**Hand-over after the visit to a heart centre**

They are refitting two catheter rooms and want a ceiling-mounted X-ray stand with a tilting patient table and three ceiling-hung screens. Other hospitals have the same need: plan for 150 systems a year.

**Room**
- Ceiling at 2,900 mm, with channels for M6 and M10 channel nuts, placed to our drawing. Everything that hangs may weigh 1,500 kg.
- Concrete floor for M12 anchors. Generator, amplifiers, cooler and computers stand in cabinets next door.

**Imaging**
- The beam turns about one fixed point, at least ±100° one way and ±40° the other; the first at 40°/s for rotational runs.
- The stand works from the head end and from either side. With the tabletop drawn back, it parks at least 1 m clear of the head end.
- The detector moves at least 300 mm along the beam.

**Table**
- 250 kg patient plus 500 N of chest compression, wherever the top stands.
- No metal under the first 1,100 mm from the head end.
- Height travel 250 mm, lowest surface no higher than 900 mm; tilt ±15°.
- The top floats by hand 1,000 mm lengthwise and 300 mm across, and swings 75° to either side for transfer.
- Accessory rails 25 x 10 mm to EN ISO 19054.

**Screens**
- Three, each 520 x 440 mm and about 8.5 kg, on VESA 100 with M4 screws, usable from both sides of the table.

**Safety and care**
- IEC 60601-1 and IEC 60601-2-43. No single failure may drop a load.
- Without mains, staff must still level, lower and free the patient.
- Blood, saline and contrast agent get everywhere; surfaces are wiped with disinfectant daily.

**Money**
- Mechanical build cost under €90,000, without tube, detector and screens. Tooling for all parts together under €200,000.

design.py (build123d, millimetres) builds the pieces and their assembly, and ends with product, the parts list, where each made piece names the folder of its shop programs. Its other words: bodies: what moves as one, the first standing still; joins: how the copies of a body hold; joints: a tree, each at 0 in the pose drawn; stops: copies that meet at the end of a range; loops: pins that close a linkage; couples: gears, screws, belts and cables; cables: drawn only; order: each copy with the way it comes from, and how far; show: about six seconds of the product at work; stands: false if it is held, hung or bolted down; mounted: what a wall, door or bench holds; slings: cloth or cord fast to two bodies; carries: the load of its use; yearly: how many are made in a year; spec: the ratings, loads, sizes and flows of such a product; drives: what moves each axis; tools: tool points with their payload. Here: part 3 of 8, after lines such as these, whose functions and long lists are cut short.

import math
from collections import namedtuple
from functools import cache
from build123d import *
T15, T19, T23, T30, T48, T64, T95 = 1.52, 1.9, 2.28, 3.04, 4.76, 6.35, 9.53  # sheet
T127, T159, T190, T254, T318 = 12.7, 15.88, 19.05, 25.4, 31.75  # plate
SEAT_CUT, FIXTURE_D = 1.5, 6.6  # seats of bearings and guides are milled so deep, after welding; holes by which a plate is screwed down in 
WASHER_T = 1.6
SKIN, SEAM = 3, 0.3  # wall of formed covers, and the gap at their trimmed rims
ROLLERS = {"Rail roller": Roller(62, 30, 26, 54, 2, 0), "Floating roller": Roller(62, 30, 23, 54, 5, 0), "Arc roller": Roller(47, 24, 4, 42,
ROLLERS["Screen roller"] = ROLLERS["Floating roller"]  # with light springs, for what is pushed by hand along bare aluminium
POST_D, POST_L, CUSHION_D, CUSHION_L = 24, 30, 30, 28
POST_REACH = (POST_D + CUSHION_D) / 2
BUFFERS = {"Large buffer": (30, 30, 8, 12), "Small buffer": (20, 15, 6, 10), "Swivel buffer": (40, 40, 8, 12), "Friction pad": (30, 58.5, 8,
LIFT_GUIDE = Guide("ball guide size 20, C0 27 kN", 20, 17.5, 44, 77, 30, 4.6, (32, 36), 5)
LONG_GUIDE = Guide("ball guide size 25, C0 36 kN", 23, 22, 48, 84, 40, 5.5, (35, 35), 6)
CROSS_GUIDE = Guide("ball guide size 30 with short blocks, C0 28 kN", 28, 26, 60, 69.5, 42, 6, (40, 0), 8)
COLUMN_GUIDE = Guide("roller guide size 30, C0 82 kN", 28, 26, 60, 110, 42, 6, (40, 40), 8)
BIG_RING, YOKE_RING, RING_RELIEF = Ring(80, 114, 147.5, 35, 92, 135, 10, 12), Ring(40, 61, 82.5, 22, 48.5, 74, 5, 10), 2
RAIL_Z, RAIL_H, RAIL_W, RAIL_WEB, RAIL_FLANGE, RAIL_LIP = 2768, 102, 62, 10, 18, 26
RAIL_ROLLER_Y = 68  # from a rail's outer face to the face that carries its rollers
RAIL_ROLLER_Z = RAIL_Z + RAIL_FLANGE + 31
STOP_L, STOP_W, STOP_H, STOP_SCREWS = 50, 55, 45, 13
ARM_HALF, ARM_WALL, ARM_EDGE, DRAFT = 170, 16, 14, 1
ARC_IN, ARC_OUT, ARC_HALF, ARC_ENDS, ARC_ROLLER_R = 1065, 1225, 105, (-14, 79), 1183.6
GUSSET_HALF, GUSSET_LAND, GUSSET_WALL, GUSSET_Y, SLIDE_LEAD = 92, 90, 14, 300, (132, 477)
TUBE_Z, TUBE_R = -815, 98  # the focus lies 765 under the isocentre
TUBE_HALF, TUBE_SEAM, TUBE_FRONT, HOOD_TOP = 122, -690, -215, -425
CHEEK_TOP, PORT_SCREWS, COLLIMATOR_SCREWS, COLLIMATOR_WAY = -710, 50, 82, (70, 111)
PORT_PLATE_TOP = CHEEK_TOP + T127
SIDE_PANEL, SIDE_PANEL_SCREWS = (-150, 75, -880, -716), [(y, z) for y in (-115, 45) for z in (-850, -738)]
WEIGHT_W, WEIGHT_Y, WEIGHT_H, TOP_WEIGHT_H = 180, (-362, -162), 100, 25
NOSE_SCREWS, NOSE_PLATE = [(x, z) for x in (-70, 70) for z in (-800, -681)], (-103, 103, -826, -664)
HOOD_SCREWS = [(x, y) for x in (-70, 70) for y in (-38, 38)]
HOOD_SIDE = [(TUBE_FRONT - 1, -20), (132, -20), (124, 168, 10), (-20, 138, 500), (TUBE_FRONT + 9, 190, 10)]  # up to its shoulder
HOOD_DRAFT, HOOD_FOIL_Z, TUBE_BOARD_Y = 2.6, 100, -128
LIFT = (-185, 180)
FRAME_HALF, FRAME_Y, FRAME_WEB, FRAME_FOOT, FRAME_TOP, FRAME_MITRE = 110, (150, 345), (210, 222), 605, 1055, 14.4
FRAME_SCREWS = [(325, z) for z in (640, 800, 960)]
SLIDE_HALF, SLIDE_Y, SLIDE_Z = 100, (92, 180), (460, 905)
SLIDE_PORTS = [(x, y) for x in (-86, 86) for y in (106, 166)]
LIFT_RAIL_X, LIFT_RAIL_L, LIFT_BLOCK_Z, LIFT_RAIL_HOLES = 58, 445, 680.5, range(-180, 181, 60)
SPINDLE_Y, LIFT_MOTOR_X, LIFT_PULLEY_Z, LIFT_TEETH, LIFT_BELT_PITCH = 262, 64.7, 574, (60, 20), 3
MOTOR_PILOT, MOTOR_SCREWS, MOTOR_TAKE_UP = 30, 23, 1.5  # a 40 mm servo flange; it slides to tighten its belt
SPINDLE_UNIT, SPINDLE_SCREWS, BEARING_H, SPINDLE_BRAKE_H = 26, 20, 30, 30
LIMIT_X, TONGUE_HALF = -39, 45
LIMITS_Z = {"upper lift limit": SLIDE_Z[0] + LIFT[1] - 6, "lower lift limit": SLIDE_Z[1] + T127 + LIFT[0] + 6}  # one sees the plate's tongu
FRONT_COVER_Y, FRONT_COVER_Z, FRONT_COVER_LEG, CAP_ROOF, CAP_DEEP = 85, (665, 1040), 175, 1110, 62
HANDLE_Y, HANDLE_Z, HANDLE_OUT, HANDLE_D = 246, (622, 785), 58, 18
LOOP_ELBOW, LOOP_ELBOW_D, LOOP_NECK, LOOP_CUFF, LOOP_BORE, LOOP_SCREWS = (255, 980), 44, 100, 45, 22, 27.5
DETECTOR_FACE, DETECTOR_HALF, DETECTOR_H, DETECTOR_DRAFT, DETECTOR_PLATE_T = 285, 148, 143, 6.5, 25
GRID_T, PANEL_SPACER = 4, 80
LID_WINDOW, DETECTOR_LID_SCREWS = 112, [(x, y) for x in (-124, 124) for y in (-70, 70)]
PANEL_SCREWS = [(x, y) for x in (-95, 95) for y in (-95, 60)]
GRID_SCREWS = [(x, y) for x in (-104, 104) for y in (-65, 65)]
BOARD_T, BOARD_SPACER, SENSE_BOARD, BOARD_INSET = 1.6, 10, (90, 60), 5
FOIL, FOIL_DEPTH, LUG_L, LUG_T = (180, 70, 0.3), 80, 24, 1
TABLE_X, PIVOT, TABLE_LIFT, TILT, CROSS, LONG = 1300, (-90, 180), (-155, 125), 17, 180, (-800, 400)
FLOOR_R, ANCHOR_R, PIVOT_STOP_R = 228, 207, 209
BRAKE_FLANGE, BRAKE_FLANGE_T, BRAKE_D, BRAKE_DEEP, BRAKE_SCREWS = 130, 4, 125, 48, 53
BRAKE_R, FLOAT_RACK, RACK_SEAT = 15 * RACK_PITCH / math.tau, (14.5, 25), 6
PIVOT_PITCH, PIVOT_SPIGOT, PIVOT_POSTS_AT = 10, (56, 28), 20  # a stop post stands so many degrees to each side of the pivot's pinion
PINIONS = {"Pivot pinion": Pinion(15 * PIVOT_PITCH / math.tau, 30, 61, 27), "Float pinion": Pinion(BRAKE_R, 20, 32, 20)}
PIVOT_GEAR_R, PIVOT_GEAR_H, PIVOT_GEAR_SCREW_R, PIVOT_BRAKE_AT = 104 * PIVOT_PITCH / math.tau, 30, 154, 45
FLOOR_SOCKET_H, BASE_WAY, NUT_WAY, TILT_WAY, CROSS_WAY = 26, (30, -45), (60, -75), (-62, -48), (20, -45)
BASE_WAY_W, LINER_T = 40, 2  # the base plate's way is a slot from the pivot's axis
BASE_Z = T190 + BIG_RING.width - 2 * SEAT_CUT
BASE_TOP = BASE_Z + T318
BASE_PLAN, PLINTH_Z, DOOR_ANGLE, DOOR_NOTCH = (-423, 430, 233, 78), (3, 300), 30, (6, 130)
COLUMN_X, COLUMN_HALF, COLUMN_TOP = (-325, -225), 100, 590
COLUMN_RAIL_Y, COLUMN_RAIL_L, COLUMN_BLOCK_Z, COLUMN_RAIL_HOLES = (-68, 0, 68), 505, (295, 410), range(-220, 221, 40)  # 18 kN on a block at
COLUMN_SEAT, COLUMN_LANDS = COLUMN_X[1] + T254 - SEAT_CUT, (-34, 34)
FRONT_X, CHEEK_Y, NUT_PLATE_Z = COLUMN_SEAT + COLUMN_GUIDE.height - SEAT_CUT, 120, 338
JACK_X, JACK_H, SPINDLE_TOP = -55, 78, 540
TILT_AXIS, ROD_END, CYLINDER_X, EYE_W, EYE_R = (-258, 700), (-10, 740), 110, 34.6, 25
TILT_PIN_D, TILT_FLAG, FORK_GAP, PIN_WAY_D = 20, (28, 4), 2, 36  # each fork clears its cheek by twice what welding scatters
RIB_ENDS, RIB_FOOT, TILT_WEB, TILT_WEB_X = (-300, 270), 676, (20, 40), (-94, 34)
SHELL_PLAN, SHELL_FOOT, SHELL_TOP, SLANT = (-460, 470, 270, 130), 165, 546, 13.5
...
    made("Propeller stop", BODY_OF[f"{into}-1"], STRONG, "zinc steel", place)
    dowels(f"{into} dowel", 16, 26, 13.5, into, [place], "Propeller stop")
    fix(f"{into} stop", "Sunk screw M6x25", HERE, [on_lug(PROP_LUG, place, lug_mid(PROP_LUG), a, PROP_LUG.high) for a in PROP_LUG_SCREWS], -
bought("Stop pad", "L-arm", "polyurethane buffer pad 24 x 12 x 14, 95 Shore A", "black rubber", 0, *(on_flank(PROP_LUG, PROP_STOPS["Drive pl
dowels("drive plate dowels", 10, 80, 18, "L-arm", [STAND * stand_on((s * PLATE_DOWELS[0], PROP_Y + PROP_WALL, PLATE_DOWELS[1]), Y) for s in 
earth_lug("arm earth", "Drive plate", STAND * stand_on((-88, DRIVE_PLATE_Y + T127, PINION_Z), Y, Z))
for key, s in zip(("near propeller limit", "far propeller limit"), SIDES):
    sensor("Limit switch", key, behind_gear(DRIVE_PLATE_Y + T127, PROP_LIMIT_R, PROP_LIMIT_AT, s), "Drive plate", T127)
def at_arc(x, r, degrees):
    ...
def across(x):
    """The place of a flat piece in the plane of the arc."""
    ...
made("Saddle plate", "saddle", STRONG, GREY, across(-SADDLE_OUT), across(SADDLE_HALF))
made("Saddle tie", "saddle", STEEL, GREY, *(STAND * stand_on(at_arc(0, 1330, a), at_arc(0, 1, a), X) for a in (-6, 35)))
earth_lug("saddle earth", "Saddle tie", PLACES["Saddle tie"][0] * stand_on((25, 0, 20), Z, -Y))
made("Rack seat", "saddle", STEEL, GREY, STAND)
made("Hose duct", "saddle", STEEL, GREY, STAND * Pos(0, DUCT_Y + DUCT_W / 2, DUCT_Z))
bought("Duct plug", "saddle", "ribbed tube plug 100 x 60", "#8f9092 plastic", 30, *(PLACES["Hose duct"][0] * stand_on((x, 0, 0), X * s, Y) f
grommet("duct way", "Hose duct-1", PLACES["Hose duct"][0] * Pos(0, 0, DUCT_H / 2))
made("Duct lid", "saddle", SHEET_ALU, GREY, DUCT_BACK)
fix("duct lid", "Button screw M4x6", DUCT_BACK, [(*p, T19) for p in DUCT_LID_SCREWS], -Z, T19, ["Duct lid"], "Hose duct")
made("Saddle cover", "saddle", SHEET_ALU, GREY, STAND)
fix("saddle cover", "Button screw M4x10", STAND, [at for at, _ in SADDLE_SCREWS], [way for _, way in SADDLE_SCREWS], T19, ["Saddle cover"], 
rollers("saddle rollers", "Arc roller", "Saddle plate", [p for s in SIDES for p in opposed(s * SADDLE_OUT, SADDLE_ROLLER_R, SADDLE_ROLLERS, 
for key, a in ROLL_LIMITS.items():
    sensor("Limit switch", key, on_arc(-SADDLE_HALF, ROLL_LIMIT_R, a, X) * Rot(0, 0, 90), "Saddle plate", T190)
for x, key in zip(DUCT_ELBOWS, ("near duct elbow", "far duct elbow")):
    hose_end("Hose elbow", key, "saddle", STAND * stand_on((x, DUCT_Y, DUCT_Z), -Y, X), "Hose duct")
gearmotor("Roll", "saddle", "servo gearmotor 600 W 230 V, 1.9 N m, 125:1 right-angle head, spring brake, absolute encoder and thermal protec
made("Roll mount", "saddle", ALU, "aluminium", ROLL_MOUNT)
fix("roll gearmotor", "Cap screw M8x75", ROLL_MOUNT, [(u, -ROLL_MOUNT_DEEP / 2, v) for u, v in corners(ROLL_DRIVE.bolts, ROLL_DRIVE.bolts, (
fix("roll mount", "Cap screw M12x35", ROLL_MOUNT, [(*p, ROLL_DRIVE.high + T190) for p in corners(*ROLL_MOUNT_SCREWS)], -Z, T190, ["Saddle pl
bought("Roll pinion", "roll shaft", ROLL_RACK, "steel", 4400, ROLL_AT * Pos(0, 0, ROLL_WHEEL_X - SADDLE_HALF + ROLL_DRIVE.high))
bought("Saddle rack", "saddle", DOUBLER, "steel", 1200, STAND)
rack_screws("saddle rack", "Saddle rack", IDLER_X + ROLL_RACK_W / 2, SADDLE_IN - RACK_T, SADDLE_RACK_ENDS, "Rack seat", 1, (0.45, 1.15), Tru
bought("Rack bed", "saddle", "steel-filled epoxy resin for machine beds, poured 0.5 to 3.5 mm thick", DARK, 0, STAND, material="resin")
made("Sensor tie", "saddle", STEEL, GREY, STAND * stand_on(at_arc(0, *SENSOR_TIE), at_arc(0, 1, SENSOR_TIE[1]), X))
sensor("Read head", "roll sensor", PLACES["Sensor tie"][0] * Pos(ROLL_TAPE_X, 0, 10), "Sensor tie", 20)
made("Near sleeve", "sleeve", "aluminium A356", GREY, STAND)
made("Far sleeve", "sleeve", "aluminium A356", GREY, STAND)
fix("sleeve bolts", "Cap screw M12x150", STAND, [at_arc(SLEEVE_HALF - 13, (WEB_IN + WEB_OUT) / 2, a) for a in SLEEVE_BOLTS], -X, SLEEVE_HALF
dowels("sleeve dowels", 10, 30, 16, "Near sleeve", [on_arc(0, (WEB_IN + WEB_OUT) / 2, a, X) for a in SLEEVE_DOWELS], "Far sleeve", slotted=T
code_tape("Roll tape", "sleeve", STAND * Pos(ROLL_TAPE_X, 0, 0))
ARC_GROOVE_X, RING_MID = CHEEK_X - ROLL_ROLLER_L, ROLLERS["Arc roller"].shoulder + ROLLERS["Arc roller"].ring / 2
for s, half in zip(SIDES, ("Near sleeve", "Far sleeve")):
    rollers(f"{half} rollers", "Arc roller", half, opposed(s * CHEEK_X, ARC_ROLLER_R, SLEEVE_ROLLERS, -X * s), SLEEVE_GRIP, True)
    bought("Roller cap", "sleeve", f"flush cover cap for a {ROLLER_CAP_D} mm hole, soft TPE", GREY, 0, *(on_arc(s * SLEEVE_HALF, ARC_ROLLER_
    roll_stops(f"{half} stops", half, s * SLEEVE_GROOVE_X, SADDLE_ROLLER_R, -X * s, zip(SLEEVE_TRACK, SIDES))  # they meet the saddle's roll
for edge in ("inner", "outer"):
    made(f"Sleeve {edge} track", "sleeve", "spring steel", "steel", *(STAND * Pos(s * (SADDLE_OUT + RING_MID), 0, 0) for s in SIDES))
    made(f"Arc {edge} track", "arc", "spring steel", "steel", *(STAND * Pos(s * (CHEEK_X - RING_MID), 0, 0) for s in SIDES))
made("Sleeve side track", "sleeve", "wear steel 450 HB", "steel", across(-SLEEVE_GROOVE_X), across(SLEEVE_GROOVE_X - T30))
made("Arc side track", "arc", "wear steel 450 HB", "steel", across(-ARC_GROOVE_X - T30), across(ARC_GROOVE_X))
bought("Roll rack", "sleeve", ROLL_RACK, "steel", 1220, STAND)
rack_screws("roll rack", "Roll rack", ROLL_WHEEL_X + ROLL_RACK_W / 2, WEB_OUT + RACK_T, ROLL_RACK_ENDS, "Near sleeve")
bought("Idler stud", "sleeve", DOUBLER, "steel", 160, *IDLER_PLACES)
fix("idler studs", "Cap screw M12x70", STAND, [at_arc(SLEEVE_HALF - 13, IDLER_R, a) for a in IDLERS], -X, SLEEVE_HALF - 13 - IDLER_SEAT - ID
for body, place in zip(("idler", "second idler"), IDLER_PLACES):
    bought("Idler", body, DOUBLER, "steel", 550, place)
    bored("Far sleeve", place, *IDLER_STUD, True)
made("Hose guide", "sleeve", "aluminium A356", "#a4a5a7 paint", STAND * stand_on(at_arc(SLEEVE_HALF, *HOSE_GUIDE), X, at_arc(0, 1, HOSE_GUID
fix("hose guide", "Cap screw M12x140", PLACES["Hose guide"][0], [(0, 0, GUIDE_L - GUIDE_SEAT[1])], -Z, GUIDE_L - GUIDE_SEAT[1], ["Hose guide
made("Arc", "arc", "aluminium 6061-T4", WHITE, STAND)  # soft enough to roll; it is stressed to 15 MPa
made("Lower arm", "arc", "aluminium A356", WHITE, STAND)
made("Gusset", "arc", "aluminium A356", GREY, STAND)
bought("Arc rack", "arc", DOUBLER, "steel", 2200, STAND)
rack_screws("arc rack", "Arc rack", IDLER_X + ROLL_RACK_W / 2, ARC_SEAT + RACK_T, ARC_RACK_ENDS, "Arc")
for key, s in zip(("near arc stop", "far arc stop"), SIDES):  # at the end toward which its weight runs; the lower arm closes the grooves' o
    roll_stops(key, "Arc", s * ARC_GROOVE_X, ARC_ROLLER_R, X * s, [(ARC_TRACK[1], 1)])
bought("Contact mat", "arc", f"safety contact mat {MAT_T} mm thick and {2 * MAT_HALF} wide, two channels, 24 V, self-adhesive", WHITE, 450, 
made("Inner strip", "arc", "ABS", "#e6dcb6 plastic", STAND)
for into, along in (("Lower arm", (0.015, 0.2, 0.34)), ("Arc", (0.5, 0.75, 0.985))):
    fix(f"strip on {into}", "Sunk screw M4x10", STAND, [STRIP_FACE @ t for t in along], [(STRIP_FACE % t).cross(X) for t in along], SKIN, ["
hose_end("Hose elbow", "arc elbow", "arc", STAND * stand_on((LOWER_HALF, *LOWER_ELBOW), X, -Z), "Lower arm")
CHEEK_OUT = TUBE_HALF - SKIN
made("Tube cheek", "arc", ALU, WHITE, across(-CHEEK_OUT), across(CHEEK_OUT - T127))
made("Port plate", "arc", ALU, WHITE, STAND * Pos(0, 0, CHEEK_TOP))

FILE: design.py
fix("port plate", "Sunk screw M5x25", STAND, [(s * (CHEEK_OUT - T127 / 2), y, PORT_PLATE_TOP) for s in SIDES for y in (-160, 10, 195)], -Z, T127, ["Port plate"], "Tube cheek")
bought("X-ray tube", "arc", "X-ray tube assembly 125 kV 80 kW: 120 mm anode on a liquid-metal bearing, in a lead-lined, oil-filled housing", "#b9b39a paint", 52000, STAND * Pos(0, 0, TUBE_Z))
fix("tube", "Sunk screw M8x25", STAND, [(*p, PORT_PLATE_TOP) for p in corners(PORT_SCREWS, PORT_SCREWS)], -Z, T127, ["Port plate"], "X-ray tube")
bought("Collimator", "arc", "motorised collimator 24 V with lead shutters, wedge and copper filters", "#4a4c50 paint", 17000, STAND * Pos(0, 0, PORT_PLATE_TOP))
fix("collimator", "Cap screw M6x20", STAND, [(*p, PORT_PLATE_TOP + 8) for p in corners(COLLIMATOR_SCREWS, COLLIMATOR_SCREWS)], -Z, 8, ["Collimator"], "Port plate")
grommet("collimator way", "Port plate-1", STAND * Pos(*COLLIMATOR_WAY, PORT_PLATE_TOP))
earth_lug("arc earth", "Port plate", STAND * stand_on((-85, -130, CHEEK_TOP), -Z, Y))
made("Trim weight", "arc", STEEL, "zinc steel", STAND * Pos(0, WEIGHT_Y[0], CHEEK_TOP - WEIGHT_H / 2))
made("Top weight", "arc", STEEL, "zinc steel", STAND * Pos(0, WEIGHT_Y[0], PORT_PLATE_TOP + TOP_WEIGHT_H / 2))
fix("weights", "Sunk screw M10x55", STAND, [(*p, PORT_PLATE_TOP + TOP_WEIGHT_H) for p in corners(45, 55, (0, sum(WEIGHT_Y) / 2))], -Z, TOP_WEIGHT_H + T127, ["Top weight", "Port plate"], "Trim weight")
made("Near tube shell", "arc", "ABS", WHITE, STAND)
made("Far tube shell", "arc", "ABS", WHITE, STAND)
made("Side panel", "arc", SHEET_ALU, WHITE, across(-TUBE_HALF - T15), across(TUBE_HALF))
for s, shell in zip(SIDES, ("Near tube shell", "Far tube shell")):
    fix(shell, "Button screw M5x16", STAND, [(s * (TUBE_HALF + T15), *p) for p in SIDE_PANEL_SCREWS], -X * s, T15 + SKIN, ["Side panel", shell], "Tube cheek")
made("Tube hood", "arc", "ABS", WHITE, STAND)
fix("tube hood", "Sunk screw M4x10", STAND, [(*p, HOOD_TOP) for p in HOOD_SCREWS], -Z, SKIN, ["Tube hood"], "Collimator")
NOSE_T = SKIN + 0.08  # with its paint
made("Nose plate", "arc", SHEET_ALU, WHITE, STAND * Plane.XZ.offset(NOSE_T - WEIGHT_Y[0]).location)
for name, weight, pair in (("Tube nose", "Trim weight", NOSE_SCREWS[::2]), ("Nose top", "Top weight", NOSE_SCREWS[1::2])):
    made(name, "arc", "ABS", WHITE, STAND)
    fix(name, "Button screw M5x16", STAND, [(x, WEIGHT_Y[0] - NOSE_T - T15, z) for x, z in pair], Y, NOSE_T + T15, ["Nose plate", name], weight)


# ================================================================ detector lift
def guide_rails(name, guide, body, places, along, into):
    """Profile rails with their screws; a place's z points up from the rail's seat and its x along it."""
    bought(name, body, f"profile rail {guide.kind}, {name.lower()} and block", "steel", 0, *places, material="bearing steel 100Cr6")
    grip, screw = {5: (9, "Cap screw M5x16"), 6: (13, "Cap screw M6x25"), 8: (14, "Cap screw M8x25")}[guide.screw]
    heads = [(p * Pos(u, 0, grip)).position for p in places for u in along]
    fix(name, screw, HERE, heads, [-p.z_axis.direction for p in places for _ in along], grip, [name], into, seat=(1.8 * guide.screw, guide.rail_h))


def guide_blocks(name, rail, guide, body, places, through, t, screw):
    bought(name, body, PIECES[rail]["bought"], "steel", 0, *places, material="bearing steel 100Cr6")
    pattern = dict.fromkeys(corners(guide.holes[1] / 2, guide.holes[0] / 2))
    heads = [(p * Pos(*q, guide.height + t)).position for p in places for q in pattern]
    fix(name, screw, HERE, heads, [-p.z_axis.direction for p in places for _ in pattern], t, [through], name)


made("Lift frame", "arc", EXTRUDED, WHITE, STAND)

fix("lift frame", "Sunk screw M8x35", STAND, [(s * FRAME_HALF, *p) for s in SIDES for p in FRAME_SCREWS], [-X * s for s in SIDES for _ in FRAME_SCREWS], FRAME_HALF - GUSSET_LAND, ["Lift frame"], "Gusset")
made("Detector slide", "detector", EXTRUDED, GREY, STAND)
grommet("slide way", "Detector slide-1", STAND * stand_on((SLIDE_HALF, *SLIDE_LEAD), X))
guide_rails("Detector rail", LIFT_GUIDE, "detector", [STAND * stand_on((s * LIFT_RAIL_X, SLIDE_Y[1], SLIDE_Z[0] + LIFT_RAIL_L / 2), Y, Z) for s in SIDES], LIFT_RAIL_HOLES, "Detector slide")
guide_blocks("Detector block", "Detector rail", LIFT_GUIDE, "arc", [STAND * stand_on((s * LIFT_RAIL_X, SLIDE_Y[1], LIFT_BLOCK_Z), Y, Z) for s in SIDES], "Lift frame", FRAME_WEB[1] - FRAME_WEB[0], "Cap screw M5x18")
made("Slide lid", "detector", ALU, "aluminium", STAND * Pos(0, 0, SLIDE_Z[1]))
LID_TOP, FOOT_UNDER, PLATE_UNDER = SLIDE_Z[1] + T127, FRAME_FOOT - T127, SLIDE_Z[0] - DETECTOR_PLATE_T
fix("slide lid", "Sunk screw M8x30", STAND, [(*p, LID_TOP) for p in SLIDE_PORTS], -Z, T127, ["Slide lid"], "Detector slide")
made("Lift foot", "arc", ALU, WHITE, STAND * Pos(0, 0, FOOT_UNDER))
fix("lift foot", "Sunk screw M6x25", STAND, [(s * x, y, FOOT_UNDER) for s in SIDES for x, y in ((88, sum(FRAME_WEB) / 2), (103, 286))], Z, T127, ["Lift foot"], "Lift frame")
BALL_SCREW = "ball screw 16 x 5 with flanged nut, safety nut and fixed bearing unit"
SPINDLE = STAND * Pos(0, SPINDLE_Y, FRAME_FOOT)
bought("Spindle bearing", "arc", BALL_SCREW, "blackened steel", 520, SPINDLE)
bought("Lift spindle", "spindle", BALL_SCREW, "steel", 760, SPINDLE)
bought("Lift nut", "detector", BALL_SCREW, "steel", 260, STAND * Pos(0, SPINDLE_Y, LID_TOP))
SPINDLE_BRAKING = "spring-applied safety brake 1.5 N m, 24 V 8 W, keyed bore 16"  # on the spindle itself: it holds the detector if the belt fails
bought("Spindle brake", "arc", SPINDLE_BRAKING, "blackened steel", 380, SPINDLE * Pos(0, 0, BEARING_H))
bought("Brake disc", "spindle", SPINDLE_BRAKING, "steel", 60, SPINDLE * Pos(0, 0, BEARING_H))
fix("spindle bearing", "Cap screw M5x70", SPINDLE, [(*p, BEARING_H + SPINDLE_BRAKE_H) for p in corners(SPINDLE_SCREWS, SPINDLE_SCREWS)], -Z, BEARING_H + SPINDLE_BRAKE_H, ["Spindle brake", "Spindle bearing"], "Lift foot")
fix("lift nut", "Cap screw M5x20", PLACES["Lift nut"][0], [(0, s * 19, 10) for s in SIDES], -Z, 10, ["Lift nut"], "Slide lid")
LIFT_MOTOR = "servo motor 100 W 48 V with spring brake and encoder"
bought("Lift motor", "arc", LIFT_MOTOR, "#2b2d30 paint", 750, SPINDLE * Pos(LIFT_MOTOR_X, 0, 0))
bought("Lift shaft", "lift shaft", LIFT_MOTOR, "steel", 25, SPINDLE * Pos(LIFT_MOTOR_X, 0, 0))
fix("lift motor", "Button screw M4x18", PLACES["Lift motor"][0], [(0, s * MOTOR_SCREWS, -T127) for s in SIDES], Z, T127, into="Lift motor")
PULLEYS = STAND * Pos(0, SPINDLE_Y, LIFT_PULLEY_Z)
bought("Spindle pulley", "spindle", "flanged toothed-belt wheel HTD 3M, 60 teeth, keyed bore 12", "aluminium", 80, PULLEYS)
bought("Motor pulley", "lift shaft", "flanged toothed-belt wheel HTD 3M, 20 teeth, keyed bore 8", "aluminium", 8, PULLEYS * Pos(LIFT_MOTOR_X, 0, 0))
bought("Lift belt", "arc", "toothed belt HTD 255-3M-9", "black rubber", 7, PULLEYS * Pos(0, 0, 1))
made("Belt cover", "arc", "PA12", "#a4a5a7 paint", STAND * Pos(0, SPINDLE_Y, FOOT_UNDER))
fix("belt cover", "Button screw M4x12", PLACES["Belt cover"][0], [(x, 0, -3) for x in (-46, 94)], Z, 3, ["Belt cover"], "Lift foot")
fix("lift buffer", "Small buffer", STAND, [(0, FRAME_WEB[0], SLIDE_Z[0] + LIFT[1] + 10)], Y, into="Lift frame")
for key, z in LIMITS_Z.items():
    sensor("Limit switch", key, STAND * stand_on((LIMIT_X, FRAME_WEB[1], z), Y, Z), "Lift frame", FRAME_WEB[1] - FRAME_WEB[0])
made("Lift handle", "arc", "aluminium 6061-T4", CREAM, *(STAND * stand_on((s * FRAME_HALF, HANDLE_Y, sum(HANDLE_Z) / 2), X * s, Z) for s in SIDES))
fix("lift handles", "Cap screw M6x25", STAND, [(s * (FRAME_HALF - 14), HANDLE_Y, z) for s in SIDES for z in HANDLE_Z], [X * s for s in SIDES for _ in HANDLE_Z], 14, ["Lift frame"], "Lift handle")
LOOP_AT = STAND * stand_on((FRAME_HALF, *LOOP_ELBOW), X, Z)
bought("Loop elbow", "arc", "flanged 90 degree elbow with a long neck for corrugated conduit NW17, polyamide", "#a4a5a7 plastic", 90, LOOP_AT)
fix("loop elbow", "Button screw M4x12", LOOP_AT, [(s * LOOP_SCREWS, 0, 4) for s in SIDES], -Z, 4, ["Loop elbow"], "Lift frame")
bored("Lift frame", LOOP_AT, LOOP_BORE, 15)
made("Front cover", "arc", SHEET_ALU, WHITE, STAND)
fix("front cover", "Button screw M4x10", STAND, [(s * (FRAME_HALF + T19), FRONT_COVER_LEG - 12, z) for s in SIDES for z in (700, 1005)], [-X * s for s in SIDES for _ in SIDES], T19, ["Front cover"], "Lift frame")
made("Head cap", "arc", "aluminium A356", WHITE, STAND)
CAP_SCREW_X = ARC_GROOVE_X - 5
CAP_GRIP = CAP_DEEP - CAP_SCREW_X * math.tan(math.radians(DRAFT)) - 0.1
fix("head cap", "Sunk screw M5x70", STAND, [(s * CAP_SCREW_X, *tangent(ARC_ROLLER_R, ARC_ENDS[1], CAP_GRIP)) for s in SIDES], at_arc(0, 1, ARC_ENDS[1] - 90), CAP_GRIP, ["Head cap"], "Arc")

made("Detector plate", "detector", ALU, GREY, STAND * Pos(0, 0, PLATE_UNDER))
fix("detector plate", "Sunk screw M8x40", STAND, [(*p, PLATE_UNDER) for p in SLIDE_PORTS], Z, DETECTOR_PLATE_T, ["Detector plate"], "Detector slide")
made("Slide cove", "detector", EXTRUDED, GREY, STAND * stand_on((0, SLIDE_Y[0], SLIDE_Z[0]), -X, -Y))
made("Detector lid", "detector", "ABS", CREAM, STAND * Pos(0, 0, DETECTOR_FACE + DETECTOR_H))
fix("detector lid", "Button screw M4x12", STAND, [(*p, PLATE_UNDER - SKIN) for p in DETECTOR_LID_SCREWS], Z, SKIN, ["Detector lid"], "Detector plate")
PANEL_TOP, GRID_UNDER = PLATE_UNDER - PANEL_SPACER, DETECTOR_FACE + SKIN
bought("Detector panel", "detector", "flat-panel detector 24 V, 250 mm diagonal field, 184 um pixels, caesium iodide on amorphous silicon", "aluminium", 9500, STAND * Pos(0, 0, GRID_UNDER + GRID_T))
fix("panel spacers", f"Spacer M6x{PANEL_SPACER}", STAND, [(*p, PANEL_TOP) for p in PANEL_SCREWS], -Z, into="Detector panel")
fix("detector panel", "Sunk screw M6x35", STAND, [(*p, SLIDE_Z[0]) for p in PANEL_SCREWS], -Z, DETECTOR_PLATE_T, ["Detector plate"], f"Spacer M6x{PANEL_SPACER}")
bought("Scatter grid", "detector", "anti-scatter grid 13:1, lead strips and fibre spacers", "#c9cacc plastic", 600, STAND * Pos(0, 0, GRID_UNDER))
made("Detector cover", "detector", "ABS", CREAM, STAND * Pos(0, 0, DETECTOR_FACE + DETECTOR_H))
FOIL_LEAN = math.radians(DETECTOR_DRAFT)
FOIL_AT = (DETECTOR_HALF - SKIN / math.cos(FOIL_LEAN) - FOIL_DEPTH * math.tan(FOIL_LEAN), 0, -FOIL_DEPTH)
bought("Sensing foil", "detector", "self-adhesive copper sensing foil 180 x 70", "copper", 0, *(PLACES["Detector cover"][0] * Rot(0, 0, 90 * k) * stand_on(FOIL_AT, (-math.cos(FOIL_LEAN), 0, math.sin(FOIL_LEAN)), -Y) for k in range(4)), material="copper")
fix("detector cover", "Sunk screw M4x16", STAND, [(*p, DETECTOR_FACE) for p in GRID_SCREWS], Z, SKIN + GRID_T, ["Detector cover", "Scatter grid"], "Detector panel")


def in_hood(foot, head, out):
    """The place of a foil on the inside of a wall of the tube's hood, which rises from foot to head."""
    up = (Vector(head) - Vector(foot)).normalized()
    inward = (up * up.dot(out) - out).normalized()
    return STAND * stand_on(Vector(foot) + up * ((HOOD_FOIL_Z - foot[2]) / up.Z) + inward * SKIN + Z * TUBE_SEAM, inward, up.cross(inward))


HOOD_WALLS = [((0, *HOOD_SIDE[a][:2]), (0, *HOOD_SIDE[b][:2]), Y * s) for a, b, s in ((0, -1, -1), (1, 2, 1))]
HOOD_WALLS += [((s * TUBE_HALF, -40, 0), (s * (TUBE_HALF - math.tan(math.radians(HOOD_DRAFT))), -40, 1), X * s) for s in SIDES]
bought("Sensing foil", "arc", PIECES["Sensing foil"]["bought"], "copper", 0, *(in_hood(*wall) for wall in HOOD_WALLS))


def board_on(name, key, body, place, size, into):
    """A circuit board on four spacers; the place is the face that carries them."""
    made(name, body, "FR4", "green", place * Pos(0, 0, BOARD_SPACER))
    fix(f"{key} spacers", f"Spacer M3x{BOARD_SPACER}", place, [(*p, 0) for p in board_holes(size)], -Z, into=into, body=body)
    fix(key, "Cap screw M3x6", place, [(*p, BOARD_SPACER + BOARD_T) for p in board_holes(size)], -Z, BOARD_T, [name], f"Spacer M3x{BOARD_SPACER}", body=body)


board_on("Proximity board", "proximity board", "detector", STAND * stand_on((0, -20, PLATE_UNDER), -Z, X), SENSE_BOARD, "Detector plate")
board_on("Proximity board", "tube board", "arc", STAND * Pos(0, TUBE_BOARD_Y, PORT_PLATE_TOP), SENSE_BOARD, "Port plate")


# ================================================================ table: floor plate, pivot and column
TABLE = Pos(TABLE_X, 0, 0)
BRAKING = "rack set CP5 with a 15-tooth pinion on the shaft of a holding brake 36 N m, 24 V 24 W, released by current, with a multiturn absolute encoder"
LOCKING = "rack set CP10: a ring of 104 teeth, and a hardened 15-tooth pinion on the shaft of a toothed holding brake 250 N m, 24 V 24 W, released by current, with a multiturn absolute encoder"


def upright(y):
    """The place of a flat piece that stands along the table, its thickness toward -y."""
    return TABLE * Plane.XZ.offset(-y).location


def holding_brake(key, body, place, into, name="Holding brake", pinion="Float pinion", what=BRAKING, grams=(2400, 350), way=-Z):
    """A brake and its pinion; the place is the flange's face, with z toward the pinion."""
    bought(name, body, what, "blackened steel", grams[0], place)
    bought(pinion, key, what, "steel", grams[1], place)
    fix(key, "Button screw M6x14", place, [(*p, -BRAKE_FLANGE_T * (way == Z)) for p in corners(BRAKE_SCREWS, BRAKE_SCREWS)], way, BRAKE_FLANGE_T, [name], into)


def float_rack(name, body, place, travel, count, into):
    """A rack under a face; the place is the middle of its pitch line on that face."""
    bought(name, body, BRAKING, "steel", 0, place, material="steel C45")
    grip = FLOAT_RACK[1] - RACK_SEAT
    fix(name, "Cap screw M5x30", place, [(travel * (k / (count - 1) - 0.5), FLOAT_RACK[0] / 2 + 1, -grip) for k in range(count)], Z, grip, [name], into, seat=(9, RACK_SEAT))


made("Floor plate", "frame", STEEL, DARK, TABLE)
bought("Floor socket", "frame", "power inlet box 230 V with connectors for the table's drives, 24 V and data lines", "#8f9092 paint", 300, TABLE)
TURNTABLE, RING_SEAT = TABLE * Pos(0, 0, T190), TABLE * Pos(0, 0, T190 - SEAT_CUT)
bought("Big outer ring", "frame", CROSSED, "steel", 7000, RING_SEAT)
bought("Big inner ring", "table base", CROSSED, "steel", 5200, RING_SEAT)

bought("Pivot gear", "frame", LOCKING, "steel", 0, TURNTABLE, material="steel C45")
fix("pivot gear", "Cap screw M5x30", TURNTABLE, [(*p, 22) for p in circle_of(PIVOT_GEAR_SCREW_R, 12, 15)], -Z, 22, ["Pivot gear"], "Floor plate", seat=(9.5, 9))
made("Base plate", "table base", STRONG, DARK, TABLE * Pos(0, 0, BASE_Z))
fix("pivot outer", "Cap screw M10x40", RING_SEAT, [(*p, 24) for p in BIG_OUTER], -Z, 24, ["Big outer ring"], "Floor plate", seat=(17.5, 12))
fix("pivot inner", "Cap screw M10x50", RING_SEAT, [(*p, 0) for p in BIG_INNER], Z, BIG_RING.width, ["Big inner ring"], "Base plate")
PIVOT_GAP = 2 * math.degrees(math.asin(POST_REACH / 2 / PIVOT_STOP_R))
PIVOT_POSTS = [PIVOT_BRAKE_AT + s * PIVOT_POSTS_AT for s in SIDES]
stop_posts("pivot stops", "frame", [TURNTABLE * Pos(*polar(PIVOT_STOP_R, a + end + s * PIVOT_GAP)) for a, end, s in zip(PIVOT_POSTS, PIVOT, SIDES)], "Floor plate", T190, "Sunk screw M12x35", True)
stop_posts("pivot stop pins", "table base", [TABLE * stand_on((*polar(PIVOT_STOP_R, a), BASE_Z), -Z, X) for a in PIVOT_POSTS], "Base plate", T318, "Sunk screw M12x50")
PIVOT_BRAKE = polar(PIVOT_GEAR_R + PINIONS["Pivot pinion"].r, PIVOT_BRAKE_AT)
holding_brake("pivot brake", "table base", TABLE * stand_on((*PIVOT_BRAKE, BASE_TOP), -Z, polar(1, PIVOT_BRAKE_AT)), "Base plate", "Pivot brake", "Pivot pinion", LOCKING, (3900, 900), Z)  # it holds 1730 N m: 620 N at the head end run right out
HEAD_CENTRE, BASE_MID = BASE_PLAN[0] + BASE_PLAN[2], BASE_Z + T318 / 2
for name, angles, s in (("Near plinth", (225,), -1), ("Far plinth", (160,), 1), ("Plinth door", (187, 203), 0)):
    made(name, "table base", "steel DC01", DARK, TABLE)
    spots = [(Vector(HEAD_CENTRE, 0) + polar(BASE_PLAN[2] + T19, a), Vector(polar(-1, a))) for a in angles]
    spots += [(Vector(x, s * (BASE_PLAN[2] + T19)), -Y * s) for x in (-40, 320) if s]
    fix(name, "Button screw M4x10", TABLE * Pos(0, 0, BASE_MID), [at for at, _ in spots], [way for _, way in spots], T19, [name], "Base plate")
bought("Way liner", "table base", f"self-adhesive rubber strip {LINER_T} x 32", "black rubber", 0, TABLE * Pos(0, 0, BASE_Z), material="rubber")
COLUMN_MID = sum(COLUMN_X) / 2
made("Column", "table base", STRONG, DARK, TABLE * Pos(COLUMN_MID, 0, 0))
made("Column face", "table base", STRONG, DARK, TABLE * Plane.YZ.offset(COLUMN_X[1]).location)
made("Column cap", "table base", STEEL, DARK, TABLE * Pos(0, 0, COLUMN_TOP))
fix("column cap", "Sunk screw M10x30", TABLE, [(COLUMN_X[1] + T254 / 2, y, COLUMN_TOP + T127) for y in COLUMN_LANDS], -Z, T127, ["Column cap"], "Column face")
guide_rails("Column rail", COLUMN_GUIDE, "table base", [TABLE * stand_on((COLUMN_SEAT, y, COLUMN_TOP - COLUMN_RAIL_L / 2), X, Z) for y in COLUMN_RAIL_Y], COLUMN_RAIL_HOLES, "Column face")
fix("table lift buffer", "Small buffer", TABLE, [(FRONT_X + T318 / 2, 0, BASE_TOP)], -Z, into="Base plate")
JACKING = "ball screw jack 32 x 5 with safety nut, 500 W servo gearmotor 230 V, spring brake, encoder and a self-locking hand drive with a 10 mm hexagon"
JACK = TABLE * Pos(JACK_X, 0, BASE_TOP)
bought("Jack gearmotor", "table base", JACKING, "#2b2d30 paint", 11000, JACK)
bought("Jack spindle", "jack spindle", JACKING, "steel", 2700, JACK)
fix("Jack gearmotor", "Cap screw M8x20", JACK, [(*p, 8) for p in corners(50, 50)], -Z, 8, ["Jack gearmotor"], "Base plate")
earth_lug("base earth", "Base plate", TABLE * stand_on((260, -50, BASE_TOP), Z, -X))
board_on("Brake board", "brake board", "table base", TABLE * Pos(320, -115, BASE_TOP), BRAKE_BOARD, "Base plate")

# ================================================================ table: lift carriage and shells
made("Front plate", "table lift", STRONG, DARK, TABLE * Plane.YZ.offset(FRONT_X).location)
guide_blocks("Column block", "Column rail", COLUMN_GUIDE, "table lift", [TABLE * stand_on((COLUMN_SEAT, y, z), X, Z) for y in COLUMN_RAIL_Y for z in COLUMN_BLOCK_Z], "Front plate", T318 - SEAT_CUT, "Cap screw M8x40")
made("Lift cheek", "table lift", STRONG, DARK, upright(-CHEEK_Y), upright(CHEEK_Y + T127))
made("Nut plate", "table lift", STRONG, DARK, TABLE * Pos(0, 0, NUT_PLATE_Z))
bought("Jack nut", "table lift", JACKING, "brass", 1300, TABLE * Pos(JACK_X, 0, NUT_PLATE_Z))
fix("jack nut", "Cap screw M8x30", PLACES["Jack nut"][0], [(*p, T190) for p in circle_of(35, 4, 45)], -Z, T190, ["Nut plate"], "Jack nut")
earth_lug("lift earth", "Nut plate", TABLE * stand_on((-20, -85, NUT_PLATE_Z + T190), Z, X))
LUG_H = TILT_PLATE_Z - ROD_END[1]
made("Clevis lug", "table lift", STRONG, DARK, *(TABLE * stand_on((CYLINDER_X, s * EYE_W / 2, NUT_PLATE_Z + T190 + LUG_H), Y * s, -X * s) for s in SIDES))
CYLINDER_AT, ROD_AT = Vector(CYLINDER_X, 0, NUT_PLATE_Z + T190 + LUG_H), Vector(ROD_END[0], 0, ROD_END[1])
CYLINDER_L, CYLINDER = (ROD_AT - CYLINDER_AT).length, TABLE * stand_on(CYLINDER_AT, ROD_AT - CYLINDER_AT, Y)
TILTING = ("electric cylinder 40 kN, 100 kN at rest, stroke 150 between cushioned end stops: ball screw 40 x 10 with safety nut, 600 W servo 230 V with spring brake and encoder, "
           "a second spring brake on the spindle, and a self-locking hand drive with a 10 mm hexagon")
bought("Tilt cylinder", "tilt cylinder", TILTING, "#2b2d30 paint", 14000, CYLINDER)
bought("Tilt rod", "tilt rod", TILTING, "steel", 2400, CYLINDER)
DECK = TABLE * Pos(0, 0, SHELL_TOP) * Rot(0, SLANT, 0)
made("Deck", "table lift", STEEL, DARK, DECK * Pos(0, 0, DECK_TOP - T64))
made("Near shell", "table lift", SHEET_ALU, WHITE, TABLE)
made("Far shell", "table lift", SHEET_ALU, WHITE, TABLE)
PEDAL_PORT = stand_on(Vector(HEAD_CENTRE, 0, PEDAL_PORT_Z) + polar(SHELL_PLAN[2] + 0.1, PEDAL_PORT_AT), polar(1, PEDAL_PORT_AT))
grommet("pedal port", "Far shell-1", TABLE * PEDAL_PORT)
grommet("nut way", "Nut plate-1", TABLE * Pos(*NUT_WAY, NUT_PLATE_Z + T190), 40)
EDGE_Z = SHELL_FOOT - EDGE_PROUD + EDGE[1] / 2
bought("Contact edge", "table lift", "safety contact edge 15 x 25, 24 V, self-adhesive", "#5b5c5e rubber", 330, *(TABLE * Pos(0, 0, EDGE_Z) * Rot(90 - 90 * s, 0, 0) for s in SIDES), material="rubber EPDM")
SHELL_INSIDE, BRACKET_X, BRACKET_L = SHELL_PLAN[2] - T23, 75, 480
made("Shell bracket", "table lift", EXTRUDED, WHITE, *(DECK * Pos(BRACKET_X, s * SHELL_INSIDE, DECK_TOP + 3) * Rot(0, 0, 90 + 90 * s) for s in SIDES))
fix("shell brackets", "Button screw M5x8", DECK, [(BRACKET_X + u, s * (SHELL_INSIDE - 27), DECK_TOP + 3) for s in SIDES for u in (-200, 0, 200)], -Z, 3, ["Shell bracket"], "Deck")
made("Shell rim", "table lift", "ABS", WHITE, DECK * Pos(0, 0, RIM_GAP))
fix("rim spacers", f"Spacer M5x{RIM_SPACER}", DECK, [(*p, DECK_TOP) for p in RIM_SCREWS], -Z, into="Deck")
fix("shell rim", "Sunk screw M5x12", DECK, [(*p, RIM_TOP) for p in RIM_SCREWS], -Z, SKIN, ["Shell rim"], f"Spacer M5x{RIM_SPACER}", body="table lift")
bought("Bellows", "table lift", "pleated bellows of coated fabric, 775 x 444, five folds, with a hook-and-loop seam and rims", "#cfccc2 plastic", 1300, TABLE, material="fabric")

# ================================================================ table: tilt frame and the two floats
RIB_Y, LUG_Y = CHEEK_Y - FORK_GAP, CHEEK_Y + T127 + FORK_GAP  # a rib and a lug fork each lift cheek
made("Tilt plate", "tilt frame", STRONG, DARK, TABLE * Pos(0, 0, TILT_PLATE_Z))
made("Tilt rib", "tilt frame", STRONG, DARK, upright(T159 - RIB_Y), upright(RIB_Y))
made("Tilt lug", "tilt frame", STRONG, DARK, upright(-LUG_Y), upright(LUG_Y + T95))
made("Tilt web", "tilt frame", STRONG, DARK, *(TABLE * Pos(x, 0, TILT_PLATE_Z - TILT_WEB[1] / 2) for x in TILT_WEB_X))
made("Clevis rib", "tilt frame", STRONG, DARK, upright(-EYE_W / 2), upright(EYE_W / 2 + T127))
TILT_PINS = [TABLE * stand_on((TILT_AXIS[0], s * (LUG_Y + T95), TILT_AXIS[1]), Y * s, X) for s in SIDES]
bought("Tilt bush", "table lift", "wrapped dry bush ISO 3547 20 x 23 x 12, steel-backed with a lining of sintered bronze and PTFE, 140 MPa moving", "steel", 0, *(p * Pos(0, 0, -T95 - FORK_GAP - T127 / 2) for p in TILT_PINS), material="steel DC01")
bought("Tilt shim", "table lift", "laminated brass shim washer 20 x 36, peeled to fit from 3 mm", "brass", 0, *(TILT_PINS[0] * Pos(0, 0, -T95 - FORK_GAP / 2 - by) for by in (0, T127 + FORK_GAP)), material="brass C260")  # the near fork locates, the far one floats
bought("Tilt pin", "tilt frame", "hardened flag pin 20 f7 x 42", "steel", 0, *TILT_PINS, material="alloy steel 42CrMo4")
fix("tilt pins", "Button screw M6x12", HERE, [(p * Pos(TILT_FLAG[0], 0, TILT_FLAG[1])).position for p in TILT_PINS], [-Y * s for s in SIDES], TILT_FLAG[1], ["Tilt pin"], "Tilt lug")
for body, at in (("table lift", CYLINDER_AT), ("tilt frame", ROD_AT)):
    clevis = TABLE * stand_on(at + Y * (EYE_W / 2 + T127), -Y, X)
    bought("Clevis screw", body, "shoulder screw 20 x 60, M16", "blackened steel", 230, clevis, threads=[{"male": True, "d": 16, "pitch": 2, "from": [0, 0, 0], "to": [0, 0, -20]}])
    listed("Lock nut M16", {"bought": "ISO7040 M16"}, body, [clevis * Rot(180, 0, 0)])
TILT_COVERS = {"Tilt cover": -1, "Far tilt cover": 1}  # two halves, with a seam at each end
for name, s in TILT_COVERS.items():
    made(name, "tilt frame", "ABS", WHITE, TABLE * Pos(0, 0, TILT_TAB[2]))
    fix(name.lower(), "Sunk screw M5x12", TABLE, [(x, s * y, TILT_TOP) for x, y in ((-290, 120), (350, 170))], -Z, SKIN, [name], "Tilt plate")
made("Tilt tray", "tilt frame", "ABS", WHITE, TABLE * Pos(0, 0, TILT_SEAM - 1))
TRAY_POST, TRAY_POSTS = round(TILT_PLATE_Z - TRAY_Z - SKIN), [(x, s * 211) for x in (-110, 300) for s in SIDES]
fix("tray posts", f"Spacer M5x{TRAY_POST}", TABLE, [(*p, TILT_PLATE_Z) for p in TRAY_POSTS], Z, into="Tilt plate")
fix("tilt tray", "Sunk screw M5x12", TABLE, [(*p, TILT_PLATE_Z - TRAY_POST - SKIN) for p in TRAY_POSTS], Z, SKIN, ["Tilt tray"], f"Spacer M5x{TRAY_POST}")
CROSS_RAILS = [TABLE * stand_on((x, 0, TILT_PLATE_TOP - SEAT_CUT), Z, Y) for x in CROSS_RAIL_X]
guide_rails("Cross rail", CROSS_GUIDE, "tilt frame", CROSS_RAILS, CROSS_RAIL_HOLES, "Tilt plate")
holding_brake("cross brake", "tilt frame", TABLE * Pos(CROSS_BRAKE_X, 0, TILT_PLATE_TOP + BRAKE_FLANGE_T), "Tilt plate")
stop_posts("cross stop pin", "tilt frame", [TABLE * Pos(CROSS_STOP_X, 0, TILT_PLATE_TOP)], "Tilt plate", T190, "Cap screw M12x35", True)
grommet("tilt way", "Tilt plate-1", TABLE * Pos(*TILT_WAY, TILT_PLATE_TOP))
earth_lug("tilt earth", "Tilt plate", TABLE * stand_on((-55, 84, TILT_PLATE_Z), -Z, -Y))
sensor("Level switch", "level switch", TABLE * stand_on((-25, -80, TILT_PLATE_Z), -Z, X), "Tilt plate")

made("Cross plate", "cross slide", STRONG, DARK, TABLE * Pos(0, 0, CROSS_Z))
guide_blocks("Cross block", "Cross rail", CROSS_GUIDE, "cross slide", [rail * Pos(s * CROSS_BLOCK_Y, 0, 0) for rail in CROSS_RAILS for s in SIDES], "Cross plate", T190 - SEAT_CUT, "Cap screw M8x30")
float_rack("Cross rack", "cross slide", TABLE * stand_on((CROSS_BRAKE_X + BRAKE_R, 0, CROSS_Z), Z, -Y), 2 * CROSS, 5, "Cross plate")
made("Cross stop", "cross slide", STEEL, DARK, *(TABLE * Pos(CROSS_STOP_X, s * (CROSS + (CUSHION_D + T127) / 2), CROSS_Z - CROSS_STOP[1] / 2) for s in SIDES))
grommet("cross way", "Cross plate-1", TABLE * Pos(*CROSS_WAY, CROSS_TOP))
earth_lug("cross earth", "Cross plate", TABLE * stand_on((-50, -30, CROSS_TOP), Z, X))
made("Boat cover", "cross slide", "ABS", WHITE, TABLE * Pos(0, 0, BOAT_Z[1]))
BOAT_POST = round(CROSS_Z - BOAT_Z[0] - SKIN)
fix("boat posts", f"Spacer M5x{BOAT_POST}", TABLE, [(*p, CROSS_Z) for p in BOAT_SCREWS], Z, into="Cross plate")
fix("boat cover", "Sunk screw M5x12", TABLE, [(*p, BOAT_Z[0]) for p in BOAT_SCREWS], Z, SKIN, ["Boat cover"], f"Spacer M5x{BOAT_POST}", body="cross slide")
made("Float cheek", "cross slide", STRONG, DARK, *(TABLE * stand_on((FLOAT_MID, s * (FLOAT_Y - T190), CROSS_TOP), Y * s, -X * s) for s in SIDES))
holding_brake("long brake", "cross slide", TABLE * Pos(LONG_BRAKE_X, 0, CROSS_TOP + BRAKE_FLANGE_T), "Cross plate")

bought("Tabletop", "tabletop", "radiolucent patient top 3190 x 500 for 250 kg and chest compression: carbon-fibre skins on foam, 1.4 mm Al equivalent, with bonded steel inserts", "#cbcbc9 paint", 15000, TABLE)
float_rack("Long rack", "tabletop", TABLE * Pos(LONG_BRAKE_X - sum(LONG) / 2, BRAKE_R, BELLY_Z), LONG[1] - LONG[0], 13, "Tabletop")
made("Float beam", "tabletop", STRONG, WHITE, *(TABLE * Pos(BEAM_MID, 0, 0) * Rot(0, 0, 90 - 90 * s) for s in SIDES))
LONG_RAILS = [TABLE * stand_on((BEAM_MID, s * (BEAM_Y[0] + SEAT_CUT), FLOAT_Z), -Y * s, X) for s in SIDES]
guide_rails("Long rail", LONG_GUIDE, "tabletop", LONG_RAILS, LONG_RAIL_HOLES, "Float beam")
guide_blocks("Long block", "Long rail", LONG_GUIDE, "cross slide", [rail * Pos(FLOAT_MID + e * FLOAT_BLOCKS - BEAM_MID, 0, 0) for rail in LONG_RAILS for e in SIDES], "Float cheek", T190 - SEAT_CUT, "Cap screw M6x25")
fix("tabletop", "Cap screw M8x60", TABLE, [(BEAM_MID + u, s * TOP_FIX_Y, BEAM_Z[0] + TOP_SEAT[1]) for s in SIDES for u in TOP_FIXES], Z, BEAM_Z[1] - BEAM_Z[0] - TOP_SEAT[1], ["Float beam"], "Tabletop", hole=TOP_HOLE)
BEAM_ENDS = [(x, e, s) for x, e in zip(BEAM_X, SIDES) for s in SIDES]
made("Beam end", "tabletop", STRONG, DARK, *(TABLE * stand_on((x + e * T127 / 2, s * FLOAT_Y, FLOAT_Z), X * s, Y * s) * Pos(0, 0, -T127 / 2) for x, e, s in BEAM_ENDS))
fix("beam ends", "Cap screw M8x30", TABLE, [(x + e * T127, s * y, z) for x, e, s in BEAM_ENDS for y, z in BEAM_END_SCREWS], [-X * e for _, e, _ in BEAM_ENDS for _ in SIDES], T127, ["Beam end"], "Float beam")
fix("long stops", "Large buffer", TABLE, [(x, s * LONG_STOP_Y, FLOAT_Z) for x, _, s in BEAM_ENDS], [X * e for _, e, _ in BEAM_ENDS], into="Beam end")  # the rails still reach 26 past the blocks when these touch
for key, s in zip(("near beam earth", "far beam earth"), SIDES):
    earth_lug(key, "Beam end", TABLE * stand_on((BEAM_X[1] + T127, s * (BEAM_Y[0] - 14), FLOAT_Z + 16), X, -Y * s))
made("Accessory rail", "tabletop", "stainless steel 304", "stainless steel", *(TABLE * Pos(0, 0, SIDE_RAIL_Z) * Rot(90 - 90 * s, 0, 0) for s in SIDES))
RAIL_POSTS = [(BEAM_MID + u, s) for s in SIDES for u in BEAM_FIXES]
made("Rail post", "tabletop", "stainless steel 303", "stainless steel", *(TABLE * stand_on((x, s * BEAM_Y[1], SIDE_RAIL_Z), Y * s) for x, s in RAIL_POSTS))
SIDE_RAIL_OUT = SIDE_RAIL_Y + SIDE_RAIL[0]
fix("accessory rails", "Sunk screw M6x35", TABLE, [(x, s * SIDE_RAIL_OUT, SIDE_RAIL_Z) for x, s in RAIL_POSTS], [-Y * s for _, s in RAIL_POSTS], SIDE_RAIL_OUT - BEAM_Y[1], ["Accessory rail", "Rail post"], "Float beam")


# ================================================================ tableside controls
def clamp_at(x, side=-1):
    """A clamp on an accessory rail, with its thumb screw; the place of its outer face, seen as from the near side."""
    place = TABLE * Pos(x, side * (SIDE_RAIL_OUT + CLAMP_WALL), SIDE_RAIL_Z) * Rot(0, 0, 90 + 90 * side)
    made("Rail clamp", "tabletop", EXTRUDED, "aluminium", place)
    fix(f"clamp {x}", "Thumb screw M6x12", place, [(0, CLAMP_WALL + SIDE_RAIL[0] / 2, -SIDE_RAIL[1] / 2 - 12)], Z, 2, into="Rail clamp")
    return place


def clamp_screws(key, place, screw, grip, name, seat=None):
    fix(key, screw, place, [(s * CLAMP_SCREWS, -grip, 0) for s in SIDES], Y, grip, [name], "Rail clamp", seat=seat)


MODULE_MID, GUARD_LEG = -MODULE_OUT - MODULE[1] / 2, MODULE[0] / 2 + 9
LID_SCREWS = corners(MODULE[0] / 2 - 24, MODULE[1] / 2 - 8)
for k, x in enumerate(MODULE_X, 1):
    place = clamp_at(x)
    top = place * Pos(0, MODULE_MID, MODULE_TOP)
    made("Module case", "tabletop", "PA12", "#b9babb paint", top)
    clamp_screws(f"module {k}", place, "Cap screw M5x35", MODULE_OUT + 5, "Module case")
    made("Module lid", "tabletop", SHEET_ALU, "#c9cacb paint", top)
    fix(f"module lid {k}", "Sunk screw M4x10", top, [(*p, T30) for p in LID_SCREWS], -Z, T30, ["Module lid"], "Module case")
    board_on("Module board", f"module board {k}", "tabletop", top * Pos(0, 22, MODULE_BOSS - MODULE[2]), MODULE_BOARD, "Module case")
    bought("Joystick", "tabletop", "Hall-effect thumb joystick 3.3 V, snap-in for a 22 mm hole", "#e0c88e plastic", 30, *(top * Pos(*p, T30) for p in JOYSTICKS))
    made("Guard bar", "tabletop", "stainless steel 304", "stainless steel", top * Pos(0, 0, GUARD_Z))
    fix(f"guard {k}", "Cap screw M4x12", top, [(s * GUARD_LEG, GUARD_EAR[2], GUARD_Z) for s in SIDES], -Y, GUARD_EAR[2] - GUARD_EAR[1], ["Module case"], "Guard bar")
    grommet(f"module way {k}", f"Module case-{k}", top * stand_on((*MODULE_WAY, -MODULE[2]), -Z))
    made("Guard hoop", "tabletop", "stainless steel 304", "stainless steel", *(top * Pos(s * GUARD_X, 0, 0) for s in SIDES))
STOPPING = "emergency stop button, two break contacts, snap-in for a 16 mm hole"
bought("Stop button", "tabletop", STOPPING, "red plastic", 25, top * stand_on((MODULE[0] / 2, 22, -13), X))
place = clamp_at(PAN_GRIP_X)
made("Pan grip", "tabletop", "PA12", "#c4c4c2 paint", place)
clamp_screws("pan grip", place, "Cap screw M5x16", 8, "Pan grip", (9.5, 12))
bought("Grip button", "tabletop", "push button 24 V, one make contact, snap-in for a 16 mm hole", "#9a9b9c plastic", 12, place * Pos(0, -10, 96))
for x in HOOK_X:
    place = clamp_at(x)
    made("Cable hook", "tabletop", "stainless steel 304", "black paint", place)
    fix(f"hook {x}", "Button screw M5x10", place, [(0, -T19, 0)], Y, T19, ["Cable hook"], "Rail clamp")
STEM_CLAMP = clamp_at(STEM_X, 1)
STEM = Pos((STEM_CLAMP * Pos(0, -20, STEM_FOOT_H)).position) * Rot(0, 0, STEM_TURN)  # at the lower pivot, y along it
KNUCKLE = STEM * Rot(0, STEM_LEAN, 0) * Pos(0, 0, STEM_L) * Rot(0, -STEM_LEAN, 0)
TOUCH_BACK = KNUCKLE * Pos(TOUCH_AT) * Rot(-TOUCH_TILT, 0, 0)
made("Stem foot", "tabletop", "PA12", WHITE, STEM_CLAMP)
clamp_screws("stem foot", STEM_CLAMP, "Cap screw M5x16", 8, "Stem foot", (9.5, 44))
made("Stem link", "tabletop", ALU, WHITE, STEM * Rot(0, STEM_LEAN, 0))
made("Screen bracket", "tabletop", "PA12", WHITE, KNUCKLE)
STEM_NUTS = {}
for key, place, ear in (("stem", STEM, "Stem foot"), ("knuckle", KNUCKLE, "Screen bracket")):
    s = 1 if place is KNUCKLE else -1
    fix(key, "Cap screw M8x45", place, [(0, s * STEM_T / 2, 0)], -Y * s, STEM_T + STEM_EAR, ["Stem link", ear])
    behind = place * stand_on((0, -s * (STEM_T / 2 + STEM_EAR), 0), -Y * s, X)
    STEM_NUTS[key] = -s * place.y_axis.direction, *listed("Washer", {"bought": "ISO7089 M8"}, "tabletop", [behind]), *listed("Lock nut M8", {"bought": "ISO7040 M8"}, "tabletop", [behind * Pos(0, 0, WASHER_T)])
TOUCHING = "touch screen 12 inch, 24 V, VESA 75"
bought("Touch screen", "tabletop", TOUCHING, "#cdcecf plastic", 1900, TOUCH_BACK)
bought("Touch glass", "tabletop", TOUCHING, "#d9b877 plastic", 300, TOUCH_BACK)
fix("touch screen", "Cap screw M4x12", TOUCH_BACK, [(x, 5, z) for x, z in corners(37.5, 37.5)], -Y, 5, ["Screen bracket"], "Touch screen")

FOOT_SWITCH = Pos(*PEDAL_AT, 0)
bought("Foot switch", "foot switch", "medical foot switch 24 V, three pedals, IPX8", "#c6c5c1 paint", 2600, FOOT_SWITCH)
made("Pedal hoop", "foot switch", "aluminium 6061-T4", CREAM, FOOT_SWITCH)
fix("pedal hoop", "Button screw M5x12", FOOT_SWITCH, [(s * (PEDAL[0] / 2 + 5), 0, z) for s in SIDES for z in (18, 48)], [-X * s for s in SIDES for _ in SIDES], 5, ["Pedal hoop"], "Foot switch")

# ================================================================ screen suspension: bridge and trolley
SCREEN_RAILS = ceiling_rails("Screen", SCREEN_RAIL_X, *SCREEN_RAIL_Y, SCREEN_FIX_PITCH, [FLOOR_TRACK])
chain_trays("screen", SCREEN_CHAIN)
SCREEN_STOP_X = (BRIDGE[1] - BRIDGE[0]) / 2 + BRIDGE_HALF + ROLLERS["Rail roller"].d / 2 + BUFFERS["Large buffer"][1] + STOP_L / 2
BRIDGE_STOPS = [r * stand_on((s * SCREEN_STOP_X, RAIL_WEB, RAIL_ROLLER_Z - RAIL_Z), Y, -X * s) for r in SCREEN_RAILS for s in SIDES]
rail_stops("screen stops", BRIDGE_STOPS, "Screen rail")
fix("bridge buffers", "Large buffer", HERE, [(p * Pos(STOP_L / 2, 0, STOP_H / 2 - 3)).position for p in BRIDGE_STOPS], [-p.x_axis.direction for p in BRIDGE_STOPS], into="Rail stop")
BRIDGE_AT = Pos(BRIDGE_X, 0, 0)
BRIDGE_TOP, TROLLEY_ROLLER_Z = BRIDGE_Z + BRIDGE_H, BRIDGE_Z + RAIL_ROLLER_Z - RAIL_Z
BRIDGE_BEAMS = [BRIDGE_AT * Pos(s * BRIDGE_HALF, BRIDGE_Y, BRIDGE_Z) * Rot(0, 0, 90 * s) for s in SIDES]
made("Bridge beam", "bridge", EXTRUDED, MID, *BRIDGE_BEAMS)
made("Bridge track", "bridge", "wear steel 450 HB", "steel", *(b * FLOOR_TRACK for b in BRIDGE_BEAMS))
TRUCKS = [(y - s * RAIL_ROLLER_Y, s) for y, s in zip(SCREEN_RAIL_Y, SIDES)]
made("Truck", "bridge", ALU, MID, *(BRIDGE_AT * Pos(0, y, 0) * Rot(0, 0, 90 - 90 * s) for y, s in TRUCKS))
rail_rollers("bridge rollers", "Truck", TRUCK_T, *([BRIDGE_AT * stand_on((e * BRIDGE_HALF, y, RAIL_ROLLER_Z), Y * s, X * s) for e in SIDES] for y, s in TRUCKS), sprung="Screen roller")
fix("bridge pads", "Friction pad", BRIDGE_AT, [(0, y, RAIL_ROLLER_Z) for y, _ in TRUCKS], [-Y * s for _, s in TRUCKS], into="Truck")
HANGERS = [(e, y + s * HANGER[1] / 2, s) for y, s in TRUCKS for e in SIDES]  # each stands under its roller
made("Hanger", "bridge", ALU, MID, *(BRIDGE_AT * Pos(e * (BRIDGE_HALF + HANGER[0] / 2), y, 0) * Rot(0, 0, 90 - 90 * e) for e, y, _ in HANGERS))
